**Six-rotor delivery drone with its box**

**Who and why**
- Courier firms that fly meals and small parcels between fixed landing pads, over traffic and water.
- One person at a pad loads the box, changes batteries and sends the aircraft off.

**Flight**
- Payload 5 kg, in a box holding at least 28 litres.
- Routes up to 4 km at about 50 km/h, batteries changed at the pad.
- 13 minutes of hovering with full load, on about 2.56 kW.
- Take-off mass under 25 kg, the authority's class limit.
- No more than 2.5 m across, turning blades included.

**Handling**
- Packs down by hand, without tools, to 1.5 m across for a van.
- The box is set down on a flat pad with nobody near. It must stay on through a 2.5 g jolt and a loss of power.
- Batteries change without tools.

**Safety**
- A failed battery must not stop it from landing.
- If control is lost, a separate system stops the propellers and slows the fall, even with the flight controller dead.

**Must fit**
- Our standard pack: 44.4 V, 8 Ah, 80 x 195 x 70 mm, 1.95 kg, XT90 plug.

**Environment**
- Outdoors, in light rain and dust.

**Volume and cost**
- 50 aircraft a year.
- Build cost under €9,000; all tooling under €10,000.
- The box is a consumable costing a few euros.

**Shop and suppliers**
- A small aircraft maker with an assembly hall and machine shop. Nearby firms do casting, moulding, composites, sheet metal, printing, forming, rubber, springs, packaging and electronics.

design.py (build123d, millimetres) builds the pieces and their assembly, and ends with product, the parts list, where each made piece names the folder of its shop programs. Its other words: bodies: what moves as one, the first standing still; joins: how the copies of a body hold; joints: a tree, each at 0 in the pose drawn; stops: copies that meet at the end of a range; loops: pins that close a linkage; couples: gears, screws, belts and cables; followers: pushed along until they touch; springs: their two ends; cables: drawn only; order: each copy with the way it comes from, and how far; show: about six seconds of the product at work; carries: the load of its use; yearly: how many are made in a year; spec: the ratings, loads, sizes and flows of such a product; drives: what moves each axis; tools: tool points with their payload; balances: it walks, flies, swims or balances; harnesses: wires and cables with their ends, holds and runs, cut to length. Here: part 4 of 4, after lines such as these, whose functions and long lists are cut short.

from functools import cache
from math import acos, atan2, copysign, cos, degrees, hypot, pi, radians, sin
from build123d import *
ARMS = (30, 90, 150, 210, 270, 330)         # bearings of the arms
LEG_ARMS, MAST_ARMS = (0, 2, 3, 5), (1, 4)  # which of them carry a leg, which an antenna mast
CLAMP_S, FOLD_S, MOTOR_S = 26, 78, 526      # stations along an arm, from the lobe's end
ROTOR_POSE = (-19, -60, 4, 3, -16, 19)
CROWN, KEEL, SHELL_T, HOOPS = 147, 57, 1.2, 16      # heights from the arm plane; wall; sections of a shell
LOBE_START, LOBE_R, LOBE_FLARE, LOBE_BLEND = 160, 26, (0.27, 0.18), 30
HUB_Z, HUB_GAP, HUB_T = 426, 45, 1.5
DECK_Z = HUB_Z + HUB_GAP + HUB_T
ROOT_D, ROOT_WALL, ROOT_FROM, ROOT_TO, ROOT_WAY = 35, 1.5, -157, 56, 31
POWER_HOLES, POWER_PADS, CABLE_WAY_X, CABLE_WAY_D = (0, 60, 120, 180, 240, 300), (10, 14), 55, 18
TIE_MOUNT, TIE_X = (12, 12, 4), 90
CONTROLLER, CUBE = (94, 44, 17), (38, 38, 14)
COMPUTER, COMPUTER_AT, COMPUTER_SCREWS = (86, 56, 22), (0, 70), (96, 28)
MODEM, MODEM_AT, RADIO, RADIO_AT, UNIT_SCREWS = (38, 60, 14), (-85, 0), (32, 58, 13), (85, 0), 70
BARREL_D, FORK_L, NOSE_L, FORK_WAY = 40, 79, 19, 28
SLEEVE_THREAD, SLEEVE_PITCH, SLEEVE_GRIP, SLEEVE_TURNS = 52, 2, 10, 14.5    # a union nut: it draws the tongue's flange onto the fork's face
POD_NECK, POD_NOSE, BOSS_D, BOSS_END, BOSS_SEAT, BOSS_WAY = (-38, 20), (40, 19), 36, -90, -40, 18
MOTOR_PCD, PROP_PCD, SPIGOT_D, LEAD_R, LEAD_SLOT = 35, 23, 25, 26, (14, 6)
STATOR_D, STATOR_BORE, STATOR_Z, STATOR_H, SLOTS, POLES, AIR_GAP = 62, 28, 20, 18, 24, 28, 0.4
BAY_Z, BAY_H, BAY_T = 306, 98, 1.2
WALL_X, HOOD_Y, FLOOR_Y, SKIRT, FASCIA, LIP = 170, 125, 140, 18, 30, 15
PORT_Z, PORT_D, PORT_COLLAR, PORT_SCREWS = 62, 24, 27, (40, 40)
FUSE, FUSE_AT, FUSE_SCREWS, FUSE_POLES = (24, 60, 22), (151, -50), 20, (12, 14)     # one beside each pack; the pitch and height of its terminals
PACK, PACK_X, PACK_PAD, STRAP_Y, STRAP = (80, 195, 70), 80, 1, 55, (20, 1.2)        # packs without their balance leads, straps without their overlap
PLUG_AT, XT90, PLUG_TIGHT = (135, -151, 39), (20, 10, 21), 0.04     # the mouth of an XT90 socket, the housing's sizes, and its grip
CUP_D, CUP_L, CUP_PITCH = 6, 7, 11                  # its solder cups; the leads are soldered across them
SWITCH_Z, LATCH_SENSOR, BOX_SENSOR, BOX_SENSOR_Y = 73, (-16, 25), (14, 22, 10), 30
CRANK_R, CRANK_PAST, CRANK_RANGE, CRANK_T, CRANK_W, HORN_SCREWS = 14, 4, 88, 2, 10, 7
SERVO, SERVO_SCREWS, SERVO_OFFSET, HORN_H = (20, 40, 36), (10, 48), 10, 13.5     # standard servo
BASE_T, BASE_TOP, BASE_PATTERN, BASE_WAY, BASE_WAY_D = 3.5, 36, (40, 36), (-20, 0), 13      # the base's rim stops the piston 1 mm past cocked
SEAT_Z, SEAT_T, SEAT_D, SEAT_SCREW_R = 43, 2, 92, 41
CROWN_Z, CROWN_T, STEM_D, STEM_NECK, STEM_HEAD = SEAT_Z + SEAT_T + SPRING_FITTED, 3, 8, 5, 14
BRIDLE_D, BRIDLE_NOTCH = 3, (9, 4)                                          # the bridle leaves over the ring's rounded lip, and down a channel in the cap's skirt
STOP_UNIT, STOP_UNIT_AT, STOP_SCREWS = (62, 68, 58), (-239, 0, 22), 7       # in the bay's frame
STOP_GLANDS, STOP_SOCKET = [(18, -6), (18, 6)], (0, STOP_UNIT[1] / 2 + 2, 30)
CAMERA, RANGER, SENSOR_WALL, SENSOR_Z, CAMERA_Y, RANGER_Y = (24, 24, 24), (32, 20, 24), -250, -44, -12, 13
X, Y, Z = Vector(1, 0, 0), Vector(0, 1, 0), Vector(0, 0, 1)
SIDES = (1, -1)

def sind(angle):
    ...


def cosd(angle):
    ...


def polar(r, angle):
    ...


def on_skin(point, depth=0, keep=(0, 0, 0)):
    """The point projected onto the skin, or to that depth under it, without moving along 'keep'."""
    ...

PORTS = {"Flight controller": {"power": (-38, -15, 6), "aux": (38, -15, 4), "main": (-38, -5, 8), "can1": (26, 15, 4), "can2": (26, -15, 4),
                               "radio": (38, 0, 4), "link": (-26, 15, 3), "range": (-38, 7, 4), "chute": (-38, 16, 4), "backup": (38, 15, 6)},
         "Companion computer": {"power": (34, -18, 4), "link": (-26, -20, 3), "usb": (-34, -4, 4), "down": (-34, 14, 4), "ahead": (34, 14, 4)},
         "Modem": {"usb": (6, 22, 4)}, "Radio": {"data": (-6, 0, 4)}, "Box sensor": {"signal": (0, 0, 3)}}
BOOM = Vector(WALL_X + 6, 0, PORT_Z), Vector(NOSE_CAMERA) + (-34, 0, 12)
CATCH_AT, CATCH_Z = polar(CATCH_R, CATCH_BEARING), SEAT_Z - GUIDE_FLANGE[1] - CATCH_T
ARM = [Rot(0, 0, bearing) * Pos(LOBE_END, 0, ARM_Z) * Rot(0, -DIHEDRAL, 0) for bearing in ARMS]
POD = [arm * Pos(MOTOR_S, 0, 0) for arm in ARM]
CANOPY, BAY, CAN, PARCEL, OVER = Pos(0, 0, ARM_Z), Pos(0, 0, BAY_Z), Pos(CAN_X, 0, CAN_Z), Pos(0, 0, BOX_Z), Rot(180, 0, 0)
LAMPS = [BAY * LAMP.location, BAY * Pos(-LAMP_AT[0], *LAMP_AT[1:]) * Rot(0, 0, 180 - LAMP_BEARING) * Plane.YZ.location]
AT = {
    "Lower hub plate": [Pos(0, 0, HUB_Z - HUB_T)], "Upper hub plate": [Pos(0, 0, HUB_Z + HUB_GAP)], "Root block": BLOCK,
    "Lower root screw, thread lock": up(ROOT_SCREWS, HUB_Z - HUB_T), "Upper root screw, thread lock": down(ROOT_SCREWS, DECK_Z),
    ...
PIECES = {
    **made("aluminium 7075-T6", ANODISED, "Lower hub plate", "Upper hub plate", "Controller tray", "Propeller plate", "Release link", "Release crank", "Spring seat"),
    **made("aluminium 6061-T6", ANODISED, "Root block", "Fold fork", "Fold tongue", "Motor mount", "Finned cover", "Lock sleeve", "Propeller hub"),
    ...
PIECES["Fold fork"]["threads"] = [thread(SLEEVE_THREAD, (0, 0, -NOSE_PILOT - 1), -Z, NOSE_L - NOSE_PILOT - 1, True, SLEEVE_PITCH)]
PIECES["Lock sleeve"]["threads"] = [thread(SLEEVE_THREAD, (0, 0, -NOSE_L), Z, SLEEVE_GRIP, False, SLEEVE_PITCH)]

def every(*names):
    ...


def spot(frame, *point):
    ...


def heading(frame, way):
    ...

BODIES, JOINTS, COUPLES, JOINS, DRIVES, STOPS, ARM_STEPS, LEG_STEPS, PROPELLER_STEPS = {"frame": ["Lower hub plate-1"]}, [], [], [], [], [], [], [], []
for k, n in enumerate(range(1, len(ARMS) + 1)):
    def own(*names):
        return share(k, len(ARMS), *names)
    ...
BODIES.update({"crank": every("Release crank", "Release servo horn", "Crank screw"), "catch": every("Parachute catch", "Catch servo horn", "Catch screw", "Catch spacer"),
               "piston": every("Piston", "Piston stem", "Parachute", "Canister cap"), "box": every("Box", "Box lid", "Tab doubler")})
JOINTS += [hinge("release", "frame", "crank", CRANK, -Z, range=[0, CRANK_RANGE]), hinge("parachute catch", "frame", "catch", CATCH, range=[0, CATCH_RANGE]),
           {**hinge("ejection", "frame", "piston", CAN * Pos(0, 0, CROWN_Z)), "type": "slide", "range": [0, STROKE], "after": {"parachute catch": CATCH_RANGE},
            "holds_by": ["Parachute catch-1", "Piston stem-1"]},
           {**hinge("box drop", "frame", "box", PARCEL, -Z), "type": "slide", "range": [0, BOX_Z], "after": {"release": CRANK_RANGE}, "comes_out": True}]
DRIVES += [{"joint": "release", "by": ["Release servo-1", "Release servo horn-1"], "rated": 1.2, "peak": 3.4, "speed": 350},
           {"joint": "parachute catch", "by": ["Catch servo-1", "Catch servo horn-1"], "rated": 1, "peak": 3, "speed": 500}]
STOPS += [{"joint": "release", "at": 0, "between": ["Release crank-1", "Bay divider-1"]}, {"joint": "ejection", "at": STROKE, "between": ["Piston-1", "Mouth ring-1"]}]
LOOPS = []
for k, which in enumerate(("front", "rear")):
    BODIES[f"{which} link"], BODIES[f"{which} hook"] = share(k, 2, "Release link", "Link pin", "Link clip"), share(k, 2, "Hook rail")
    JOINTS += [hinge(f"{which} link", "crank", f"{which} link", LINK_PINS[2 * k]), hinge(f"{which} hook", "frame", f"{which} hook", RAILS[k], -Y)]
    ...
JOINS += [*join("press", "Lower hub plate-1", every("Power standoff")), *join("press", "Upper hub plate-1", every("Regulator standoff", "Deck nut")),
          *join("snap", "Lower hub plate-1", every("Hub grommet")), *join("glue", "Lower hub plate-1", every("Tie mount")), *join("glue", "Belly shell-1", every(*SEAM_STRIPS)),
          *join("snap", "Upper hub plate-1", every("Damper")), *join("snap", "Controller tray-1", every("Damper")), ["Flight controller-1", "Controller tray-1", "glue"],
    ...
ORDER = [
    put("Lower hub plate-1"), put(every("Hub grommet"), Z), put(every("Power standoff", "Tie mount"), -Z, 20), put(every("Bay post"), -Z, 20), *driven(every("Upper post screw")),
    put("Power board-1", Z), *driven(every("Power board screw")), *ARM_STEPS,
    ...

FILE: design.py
# ---------------------------------------------------------------- wiring
# Rails
#   44.4 V, 58 A hovering with 5 kg, 122 A at rated power, 165 A for seconds: two 12S packs in parallel, each with half of that through its own XT90-S, 100 A fuse and AWG8 pair
#           -> power board (an ideal diode for each pack, shunt, precharge, cut-off) -> six 30 A fuses and XT60 -> AWG14 -> a motor controller in each pod (10, 20 and 28 A)
#   44.4 V, 0.8 A: power board, fuse 3 A -> regulator board
#   5 V, 1.3 A: flight controller (with radio, GNSS and range finder) behind 2 A; latch and box sensors behind 0.2 A
#   5 V standby: a converter of its own on the power board, fuse 1 A -> the flight controller's second inlet
#   7.4 V, 1 A, 3 A stalled: release servo        12 V, 1.3 A: companion computer (with modem and cameras on USB) on two contacts a pole behind 2 A, two lamps behind 0.2 A
# Drives and sensors
#   rotors: motor controller -> "Phases"; throttle from the flight controller by "Throttles", the power board and "Arm"; the speed is read from the windings
#   release servo, latch and box sensors: flight controller by "Controller aux", the regulator board, "Release servo" and "Release sensors"
#   catch servo (3 A stalled): the termination unit and its own cell, by "Catch servo"; the unit fires on its own sensors, by radio, or on the flight controller's
#           word or lost heartbeat over "Termination link", which also charges the cell and reports its state
#   stop: the arming switch and the termination unit's contact lie in series ahead of the gate driver of the power board's cut-off
HARNESSES, DECK, POWER, PACK_AMPS = [], "Upper hub plate-1", "Power board-1", 29
UNIT_TOP = {"Flight controller": CONTROLLER, "Companion computer": COMPUTER, "Modem": MODEM, "Radio": RADIO, "Box sensor": BOX_SENSOR}
UNDER, BETWEEN, PORT = HUB_Z - 12, HUB_Z + 30, BAY_Z + PORT_Z        # heights of the ways under the hub, between its plates, and through the bay's walls


def end(copy, by, at, out, row=None, **more):
    """An end on a piece, given in that piece's coordinates."""
    name, _, number = copy.rpartition("-")
    frame = AT[name][int(number) - 1]
    return {"on": copy, "by": by, "at": spot(frame, *at), "out": heading(frame, out), **({} if row is None else {"row": heading(frame, row)}), **more}


def port(name, socket):
    x, y, pins = PORTS[name][socket]
    return end(f"{name}-1", f"JST GH {pins}", (x, y, UNIT_TOP[name][2]), Z, X, keyed="labelled sleeve")


def header(board, ref, **more):
    return {"board": board if "-" in board else f"{board} board-1", "ref": ref, "keyed": "labelled sleeve", **more}


def taped(copy, at, along, **more):
    return {"by": "tape", "on": copy, "at": list(at), "along": list(along), **more}


def gripped(copy):
    """A hold in the bore of a bung."""
    name, _, number = copy.rpartition("-")
    frame = AT[name][int(number) - 1]
    return {"by": copy, "at": spot(frame, 0, 0, 0), "along": heading(frame, -Z)}


def wires(size, *cores, one="a", other="b"):
    """Cores as (net, pin, pin, colour, amps)."""
    return [[net, f"{one}.{a}", f"{other}.{b}", f"{size} {colour}", amps] for net, a, b, colour, amps in cores]


def harness(name, after, ends, runs, cores=(), cover=None, holds=None, **more):
    """A run lists its ends, holds and points, and the free length after each end or hold; the first run has the cover."""
    holds, laid = dict(holds or {}), []
    for run in runs:
        via = []
        for item in run:
            if isinstance(item, dict):
                holds[f"h{len(holds) + 1}"] = item
            via.append(f"h{len(holds)}" if isinstance(item, dict) else list(item) if isinstance(item, (tuple, list)) else item)
        laid.append({"via": via, "cover": cover} if cover and not laid else via)
    HARNESSES.append({"name": name, "after": after, "ends": ends, "holds": holds, "runs": laid, "wires": list(cores), **more})


def lead(name, after, a, b, way, cores=(), cover=None, **more):
    harness(name, after, {"a": a, "b": b}, [["a", *way, "b"]], cores, cover, **more)


def serial(*nets, amps=0.3):
    return wires("AWG28", ("+5V", 1, 1, "red", amps), (nets[0], 2, 2, "white", 0.01), (nets[1], 3, 3, "green", 0.01), ("GND", 4, 4, "black", amps))


def lamp_cores(net):
    return wires("AWG26 PTFE", (net, 1, 1, "red", 0.04), ("GND", 2, 2, "black", 0.04))


USB = [{"kind": "USB cable", "d": 2.5, "from": "a", "to": "b", "amps": 0.4}]

for k, n in enumerate(range(1, len(ARMS) + 1)):
    controller, arm, pod = f"Motor controller-{n}", ARM[k], POD[k]
    harness(f"Arm {n}", f"@controller {n}",
            {"a": end(controller, "lead", (-8, 0, 7), -X, Y, pitch=3.8), "b": header("Power", f"J{n + 10}", fitted_in_place=True), "c": header("Power", f"J{n + 20}")},
            [["a", 88, spot(pod, BOSS_SEAT, 0, 0), gripped(f"Pod wire bung-{n}"),
              595, spot(arm, 370, 7, 0), spot(arm, 280, -7, 0), spot(arm, 180, 7, 0), spot(arm, FOLD_S, 0, 0), spot(arm, -30, -8, 0), gripped(f"Root wire bung-{n}"), 22, "fork"],
             ["fork", 47, "b"], ["fork", 70, "c"]],
            wires("AWG14 silicone", (f"VARM{n}", 1, 2, "red", 12), ("RETURN", 2, 1, "black", 12))
            + wires("AWG26 PTFE", (f"PWM{n}", 3, 1, "white", 0.01), ("GND", 4, 2, "brown", 0.01), other="c"),
            "braid", {"fork": {"at": spot(arm, ROOT_FROM + 10, 0, -1), "along": heading(arm, -X)}})
    lead(f"Phases {n}", f"@arm {n}", end(f"Motor stator-{n}", "lead", (LEAD_R, 0, STATOR_Z - 2.5), -Z, Y, pitch=3.2), end(controller, "solder", (4, 16, 12.5), -X, -Y, pitch=3.2),
         [108, *(spot(pod, *at) for at in ((25, 0, 8), (17, -3, 3.5), (-8, -10, 3.5), (-22, 2, 3.5), (-12, 16, 3)))],
         wires("AWG16 silicone", *((net, i + 1, i + 1, colour, 17) for i, (net, colour) in enumerate(zip("UVW", ("blue", "yellow", "orange"))))))
    lead(f"Tip light {n}", f"Light board-{n}", end(controller, "lead", (29, 0, 8), X, -Y), header(f"Light board-{n}", "J1", out=heading(pod, -X)), [14], lamp_cores("+12V"))

# each pack to its socket (plus is the lower contact throughout), on to its fuse, and up a chimney
for k, side in enumerate(SIDES):
    n, (pitch, high) = k + 1, FUSE_POLES
    socket, fuse, x = f"Battery socket-{n}", f"Main fuse-{n}", side * FUSE_AT[0]
    unfused, fused = (wires("AWG8 silicone", (net, 1, 1, "red", PACK_AMPS), ("GND", 2, 2, "black", PACK_AMPS)) for net in (f"PACK{n}", f"VBAT{n}"))
    inlet, outlet = (end(fuse, "screw", (0, way * FUSE[1] / 2, high), Y * way, X * -side, pitch=pitch, amps=100, mm2=10) for way in (-1, 1))
    lead(f"Pack {n}", f"Battery plug-{n}", end(f"Battery-{n}", "lead", (0, -PACK[1] / 2, 60), -Y, Z, pitch=8),
         {**end(socket, "XT90", (-XT90[0], 0, 0), -X, Z, mm2=10), "drawn": f"Battery plug-{n}"},
         [160, (side * 66, -122, 370), (side * 40, -136, 356), (side * 60, -150, 340)], unfused)
    lead(f"Inlet {n}", f"@corner {n}", end(socket, "solder", (XT90[0] + CUP_L / 2, side * CUP_D / 2, 0), Y * side, Z, pitch=CUP_PITCH), inlet, [75], unfused)
    lead(f"Main {n}", "@bay", outlet, header("Power", f"J{n}", out=[0, 0, -1], after=POWER),
         [170, (x, 24, 345), (side * 140, 6, 380), (side * 129, 0, 402), {"tie": f"Tie mount-{n}", "at": [side * TIE_X, 0, UNDER + 1], "along": [-side, 0, 0], "after": POWER},
          100, (side * 40, 0, UNDER - 2)], fused)

# the deck
lead("Throttles", "@deck", port("Flight controller", "main"), header("Power", "J4"), [105, (-47, -3, 518), (-CABLE_WAY_X, 0, 495), (-CABLE_WAY_X, 0, DECK_Z)],
     wires("AWG28", *((net, i + 1, i + 1, "black" if net == "GND" else "white", 0.01) for i, net in enumerate("GND PWM4 PWM5 PWM6 PWM1 PWM2 PWM3 GND".split()))), "braid")
lead("Regulator feed", "@deck", header("Power", "J3"), header("Regulator", "J1"), [130, (CABLE_WAY_X, 0, DECK_Z), (CABLE_WAY_X, -8, 500), (54, -36, 512)],
     wires("AWG22 silicone", ("VAUX", 1, 1, "red", 0.8), ("GND", 2, 2, "black", 0.8)) + wires("AWG26 PTFE", ("VOLTS", 3, 3, "yellow", 0.01), ("AMPS", 4, 4, "blue", 0.01)), "braid")
lead("Controller supply", "@deck", header("Regulator", "J2"), port("Flight controller", "power"), [70, (-26, -45, 508), (-33, -28, 519)],
     wires("AWG26", *((net, i + 1, i + 1, colour, amps) for i, (net, colour, amps) in
                      enumerate([("+5V_FC", "red", 0.6)] * 2 + [("AMPS", "blue", 0.01), ("VOLTS", "yellow", 0.01)] + [("GND", "black", 0.6)] * 2))))
lead("Standby supply", "@deck", header("Power", "J7"), port("Flight controller", "backup"), [115, (CABLE_WAY_X - 2, 4, DECK_Z), (CABLE_WAY_X, 10, 500), (48, 15, 520)],
     wires("AWG26 PTFE", *((net, pin, pin, colour, 0.6) for net, colour, pins in (("+5V_B", "red", (1, 2)), ("GND", "black", (5, 6))) for pin in pins)), "twisted")
lead("Controller aux", "@deck", header("Regulator", "J3"), port("Flight controller", "aux"), [120, (-4, -80, 508), (28, -32, 520)],
     wires("AWG28", ("LATCH", 1, 1, "yellow", 0.01), ("BOX", 2, 2, "blue", 0.01), ("SERVO", 3, 3, "orange", 0.01), ("GND", 4, 4, "black", 0.01)), "twisted")
lead("Computer supply", "@deck", header("Regulator", "J4"), port("Companion computer", "power"),
     [125, (56, -86, 506), (100, -60, 480), taped(DECK, (104, -24, DECK_Z + 1.5), Y), 140, (104, 14, 480), (92, 38, 502), (56, 52, 516)],
     wires("AWG26 PTFE", *((net, pin, pin, colour, 0.6) for net, colour, pins in (("+12V_PC", "red", (1, 2)), ("GND", "black", (3, 4))) for pin in pins)), "twisted")
lead("Computer link", "@deck", port("Flight controller", "link"), port("Companion computer", "link"), [60, (-26, 32, 518)],
     wires("AWG28", ("TX>RX", 1, 2, "white", 0.01), ("RX>TX", 2, 1, "green", 0.01), ("GND", 3, 3, "black", 0.01)), "twisted")
lead("Radio", "@deck", port("Flight controller", "radio"), port("Radio", "data"), [75, (58, 8, 520)], serial("TX>RX", "RX>TX", amps=0.4), "twisted")
lead("Modem", "@deck", port("Companion computer", "usb"), port("Modem", "usb"), [95, (-56, 44, 520)], cables=USB)

# antennas, in through the grommets and taped into the shell before it goes on, clear of the deck's edge
for k, (side, socket) in enumerate(zip(SIDES, ("can1", "can2"))):
    way_in = AT["Grommet"][k]
    lead(f"GNSS {k + 1}", f"GNSS antenna-{k + 1}", end(f"GNSS antenna-{k + 1}", "lead", (side * 30, 0, 0), -Z), {**port("Flight controller", socket), "fitted_in_place": True},
         [110, spot(way_in, 0, 0, 8), spot(way_in, 0, 0, -3), (0, side * 236, 483),
          taped("Upper shell-1", spot(CANOPY, *on_skin((0, side * 205, LOBE_R), SHELL_T + 1)), Y * -side, after=f"Grommet-{k + 1}"),
          94, taped(DECK, (0, side * 116, DECK_Z + 1.5), Y * -side),
          155, (10, side * 100, 505), (22, side * 45, 530)], serial("CANH", "CANL", amps=0.2), "twisted")
lead("Aerial", "@canister", end("Aerial-1", "lead", (0, 0, 0), -Z), end("Modem-1", "U.FL", (-10, 12, MODEM[2]), Z, exit=[-1, 0, 0]),
     [295, (-230, 100, 530), spot(AT["Grommet"][2], 0, 0, 8), spot(AT["Grommet"][2], 0, 0, -3), (*polar(222, 150), 477), (*polar(150, 155), 480)],
     cables=[{"kind": "coax", "d": 1.13, "from": "a", "to": "b", "amps": 0.1}])

# down the middle into the divider
lead("Release servo", "@bay", end("Release servo-1", "lead", (0, 20, 8.5 - SERVO[2]), -Z, X), header("Regulator", "J5"),
     [385, (4, 40, 362), (6, -5, 403), (24, -40, UNDER), (56, -104, UNDER + 4), (60, -116, BETWEEN), (40, -114, 495), (12, -98, 508)],
     wires("AWG22 silicone", ("SERVO", 1, 1, "orange", 0.01), ("VSERVO", 2, 2, "red", 1), ("GND", 3, 3, "brown", 1)), "twisted")
harness("Release sensors", "@bay", {"a": header("Regulator", "J6", fitted_in_place=True), "b": end("Latch sensor-1", "lead", (0, 0, 0), -Z, Y, pitch=0.9), "c": {**port("Box sensor", "signal"), "fitted_in_place": True}},
        [["a", 300, (-36, -104, 502), (-58, -116, BETWEEN + 20), (-56, -104, UNDER + 4), (-24, -40, UNDER - 5), (-6, -6, 403), "fork"], ["fork", 115, (-16, 70, 332), "b"], ["fork", 45, "c"]],
        wires("AWG28", ("+5V_BAY", 1, 1, "brown", 0.01), ("LATCH", 3, 2, "black", 0.01), ("GND", 4, 3, "blue", 0.01))
        + wires("AWG28", ("+5V_BAY", 1, 1, "brown", 0.02), ("BOX", 2, 2, "black", 0.01), ("GND", 5, 3, "blue", 0.02), other="c"),
        "twisted", {"fork": {"at": [-8, 20, 356], "along": [0, 0, -1]}})
lead("Arming switch", "@bay", end("Arming switch-1", "solder", (0, 0, -18.1), -Z, X, pitch=4.7), header("Power", "J5", after=POWER),
     [210, (-4, 60, 382), (-5, 7, 403), (-36, 24, UNDER - 4), taped("Lower hub plate-1", (-95, 16, HUB_Z - HUB_T - 1), -X, after=POWER),
      60, (-118, 10, HUB_Z), taped("Lower hub plate-1", (-92, 12, HUB_Z + 1), X, after=POWER), 85, (-56, 14, BETWEEN + 2)],
     wires("AWG26 PTFE", ("LOOP", 1, 1, "yellow", 0.01), ("ARM", 2, 2, "yellow", 0.01)), "twisted")

# down the chimneys to lamps, tail and nose
for k, (side, ref, length) in enumerate(zip(SIDES, ("J7", "J8"), (115, 150))):
    lamp = LAMPS[k]
    lead(f"Lamp {k + 1}", "@bay", header("Regulator", ref), header(f"Light board-{len(ARMS) + k + 1}", "J1", out=heading(lamp, -Z)),
         [length, (19 + side * 20, -86, 503), (side * 66, -78, 490), taped(DECK, (side * 104, -50, DECK_Z + 1.3), (side * 0.6, 0.8, 0)),
          255, (side * 128, -17, 473), (side * 139, -7, 403), (side * 160, -26, 350), taped("Bay hood-1", (side * 167.5, -80, 314), -Y), 115, (side * 166, -145, 340), spot(lamp, 0, -2, -24)], lamp_cores("+12V_LAMP>+12V"), "twisted")
LOOP_GLAND, LINK_GLAND = (end("Termination unit-1", "lead", (x, y, STOP_UNIT[2] + 1), Z, Y) for x, y in STOP_GLANDS)
lead("Stop loop", "@bay", LOOP_GLAND, header("Power", "J6", after=POWER),
     [190, (-208, -7, 398), (-186, -5, PORT + 8), (-WALL_X, -5, PORT + 6), (-142, -5, 392), (-138, -5, UNDER), (-120, -10, HUB_Z + 8),
      taped("Lower hub plate-1", (-92, -12, HUB_Z + 1), X, after=POWER), 85, (-56, -14, BETWEEN + 2)],
     wires("AWG26 PTFE", ("ENABLE", 1, 1, "yellow", 0.01), ("LOOP", 2, 2, "yellow", 0.01)), "twisted")
lead("Termination link", "@bay", LINK_GLAND, port("Flight controller", "chute"),
     [230, (-208, 6, 398), (-186, 4, PORT + 8), (-WALL_X, 3, PORT + 7), (-144, 5, 392), (-141, 5, 406), (-130, 8, DECK_Z),
      taped("Modem-1", (-94, 3, DECK_Z + MODEM[2] + 1.1), X), 90, (-68, 12, 504), (-50, 18, 521)], serial("TX>RX", "RX>TX", amps=0.1), "twisted")
lead("Catch servo", "Catch servo-1", end("Catch servo-1", "lead", (-SERVO[0] / 2, -CATCH_AT[1], -4), -X, Y), end("Termination unit-1", "M8 3", STOP_SOCKET, Y, X, fitted_in_place=True),
     [165, spot(CAN, *BASE_WAY, 0), (-256, 26, 392), (-252, 70, 390), (-244, 88, 372)],
     wires("AWG22 silicone", ("CATCH", 1, 3, "orange", 0.01), ("VCELL", 2, 1, "red", 3), ("GND", 3, 2, "brown", 3)), "sleeve")
lead("Range finder", "@bay", end("Range finder-1", "lead", (0, 0, RANGER[2]), Z, X), port("Flight controller", "range"),
     [70, (-216, 13, 310), taped("Tail bracket-1", (-203.9, 13, 336), Z, after="Range finder-1"), 225, (-190, 8, PORT - 4), (-WALL_X, 6, PORT), (-140, 7, 390), (-138, 7, 406),
      (-126, -2, DECK_Z), taped("Modem-1", (-94, -4, DECK_Z + MODEM[2] + 1.1), X), 90, (-68, 6, 504), (-50, 9, 521)],
     serial("TX>RX", "RX>TX", amps=0.15), "twisted")
lead("Landing camera", "@bay", end("Camera-1", "lead", (0, 0, CAMERA[2]), Z), port("Companion computer", "down"),
     [70, (-216, -12, 310), taped("Tail bracket-1", (-203.6, -12, 336), Z, after="Camera-1"), 230, (-190, -4, PORT - 8), (-WALL_X, 0, PORT - 4), (-142, 1, 388), (-141, 1, 406),
      (-137, 2, 458), (-125, 21, 476), taped(DECK, (-108, 46, DECK_Z + 1.4), (0.6, 0.8, 0)), 125, (-76, 72, 494), (-52, 80, 520)], cables=USB)
lead("Nose camera", "@bay", end("Camera-2", "lead", (0, 0, CAMERA[2]), Z), port("Companion computer", "ahead"),
     [330, spot(BAY, *(BOOM[1] + (BOOM[0] - BOOM[1]) * 0.1)), spot(BAY, *(BOOM[1] + (BOOM[0] - BOOM[1]) * 0.85)), (WALL_X, 0, PORT), (142, 3, 388), (141, 3, 406),
      (137, 2, 458), (125, 21, 476), taped(DECK, (108, 46, DECK_Z + 1.4), (-0.6, 0.8, 0)), 125, (78, 76, 494), (52, 82, 520)], cables=USB)

# the parachute's two bridle lines leave down the cap's channel, lie over the rear lobes, and are spliced round the smooth barrels of the side arms' forks
BRIDLE = [(226, 161, 14), (225, 156, 29), (224, 150, 36), (220, 144, 33), (214, 138, 24),                 # radius, bearing, height
          (202, 121, 0), (202, 106, -12), (232, 98, -10), (266, 96, -8)]
DOWN_THE_CAN = [(48.5, 2.2, 199.8), (52.5, 2.2, 199.6), (55.4, 2.2, 196), (55.4, 2.2, 182), (55.4, 14, 150), (55.4, 30, 112), (55.4, 50, 72)]
ROUND_THE_FORK = [(-2, 30, -52), (3.3, 26, -88), *((3.3, (BARREL_D + BRIDLE_D) / 2, -angle) for angle in range(150, 451, 60))]       # station, radius, angle
CABLES = []
for side, k in zip(SIDES, MAST_ARMS):
    line = [Vector(point) for point in (*(spot(CAN, *polar(r, side * bearing), z) for r, bearing, z in DOWN_THE_CAN),
                                        *(spot(CANOPY, *on_skin((*polar(r, side * bearing), z), -3)) for r, bearing, z in BRIDLE),
                                        *(spot(ARM[k], s, side * r * cosd(angle), r * sind(angle)) for s, r, angle in ROUND_THE_FORK))]
    steps = [(b - a).normalized() for a, b in zip(line, line[1:])]
    ways = [(a + b).normalized() for a, b in zip(steps[:1] + steps, steps + steps[-1:])]
    CABLES.append({"d": BRIDLE_D, "finish": "#b4b4b0 fabric", "through": [["frame", list(at), list(way)] for at, way in zip(line, ways)]})

NUMBERS = range(1, len(ARMS) + 1)


def spin(turns, parked=False):
    """The rotors after so many turns, neighbours each the other way; parked, the blades lie along the arms."""
    return {f"rotor {n}": 360 * turns * (-1) ** n - parked * pose for n, pose in zip(NUMBERS, ROTOR_POSE)}


product = {
    "name": "Hexacopter delivery drone with box", "yearly": 50, "balances": True,
    "pieces": PIECES, "bodies": BODIES, "joins": JOINS, "joints": JOINTS, "couples": COUPLES, "stops": STOPS, "loops": LOOPS, "drives": DRIVES, "order": ORDER,
    "harnesses": HARNESSES, "cables": CABLES, "followers": [{"joint": "box drop", "between": ["Box-1", "Hook rail-2"], "toward": 1}],
    "springs": [{"copy": "Ejection spring-1", "from": ["frame", spot(CAN, 0, 0, SEAT_Z + SEAT_T)], "to": ["piston", spot(CAN, 0, 0, CROWN_Z)]}],
    "tools": [{"on": "Bay floor-1", "at": [0, 0, BAY_Z - BAY_T], "payload_kg": 5}],
    "carries": [{"on": every("Hook rail"), "newtons": 145}],
    "show": [{"light": True, "move": spin(3), "seconds": 2, "steady": True},
             {"move": {**spin(4.5), "release": CRANK_RANGE}, "seconds": 1, "steady": True},
             {"move": spin(6, True), "seconds": 1.3},
             {"move": {f"lock {n}.turn": 360 * SLEEVE_TURNS for n in NUMBERS}, "seconds": 0.7},
             {"move": {f"fold {n}": 90 for n in NUMBERS}, "seconds": 1.5}],
    "spec": {"grams": 17900, "volts": 44.4, "watts": 2580, "run_hours": 0.22, "use": "outdoor", "rpm": 2640,
             "work": [{"drive": "release", "by": "motor", "out": "front hook", "travel": 49, "newtons": 600, "rated": 1200}],
             "loads": [{"on": "Motor mount-1", "newtons": 100, "way": [0, 0, 1]}]},
}
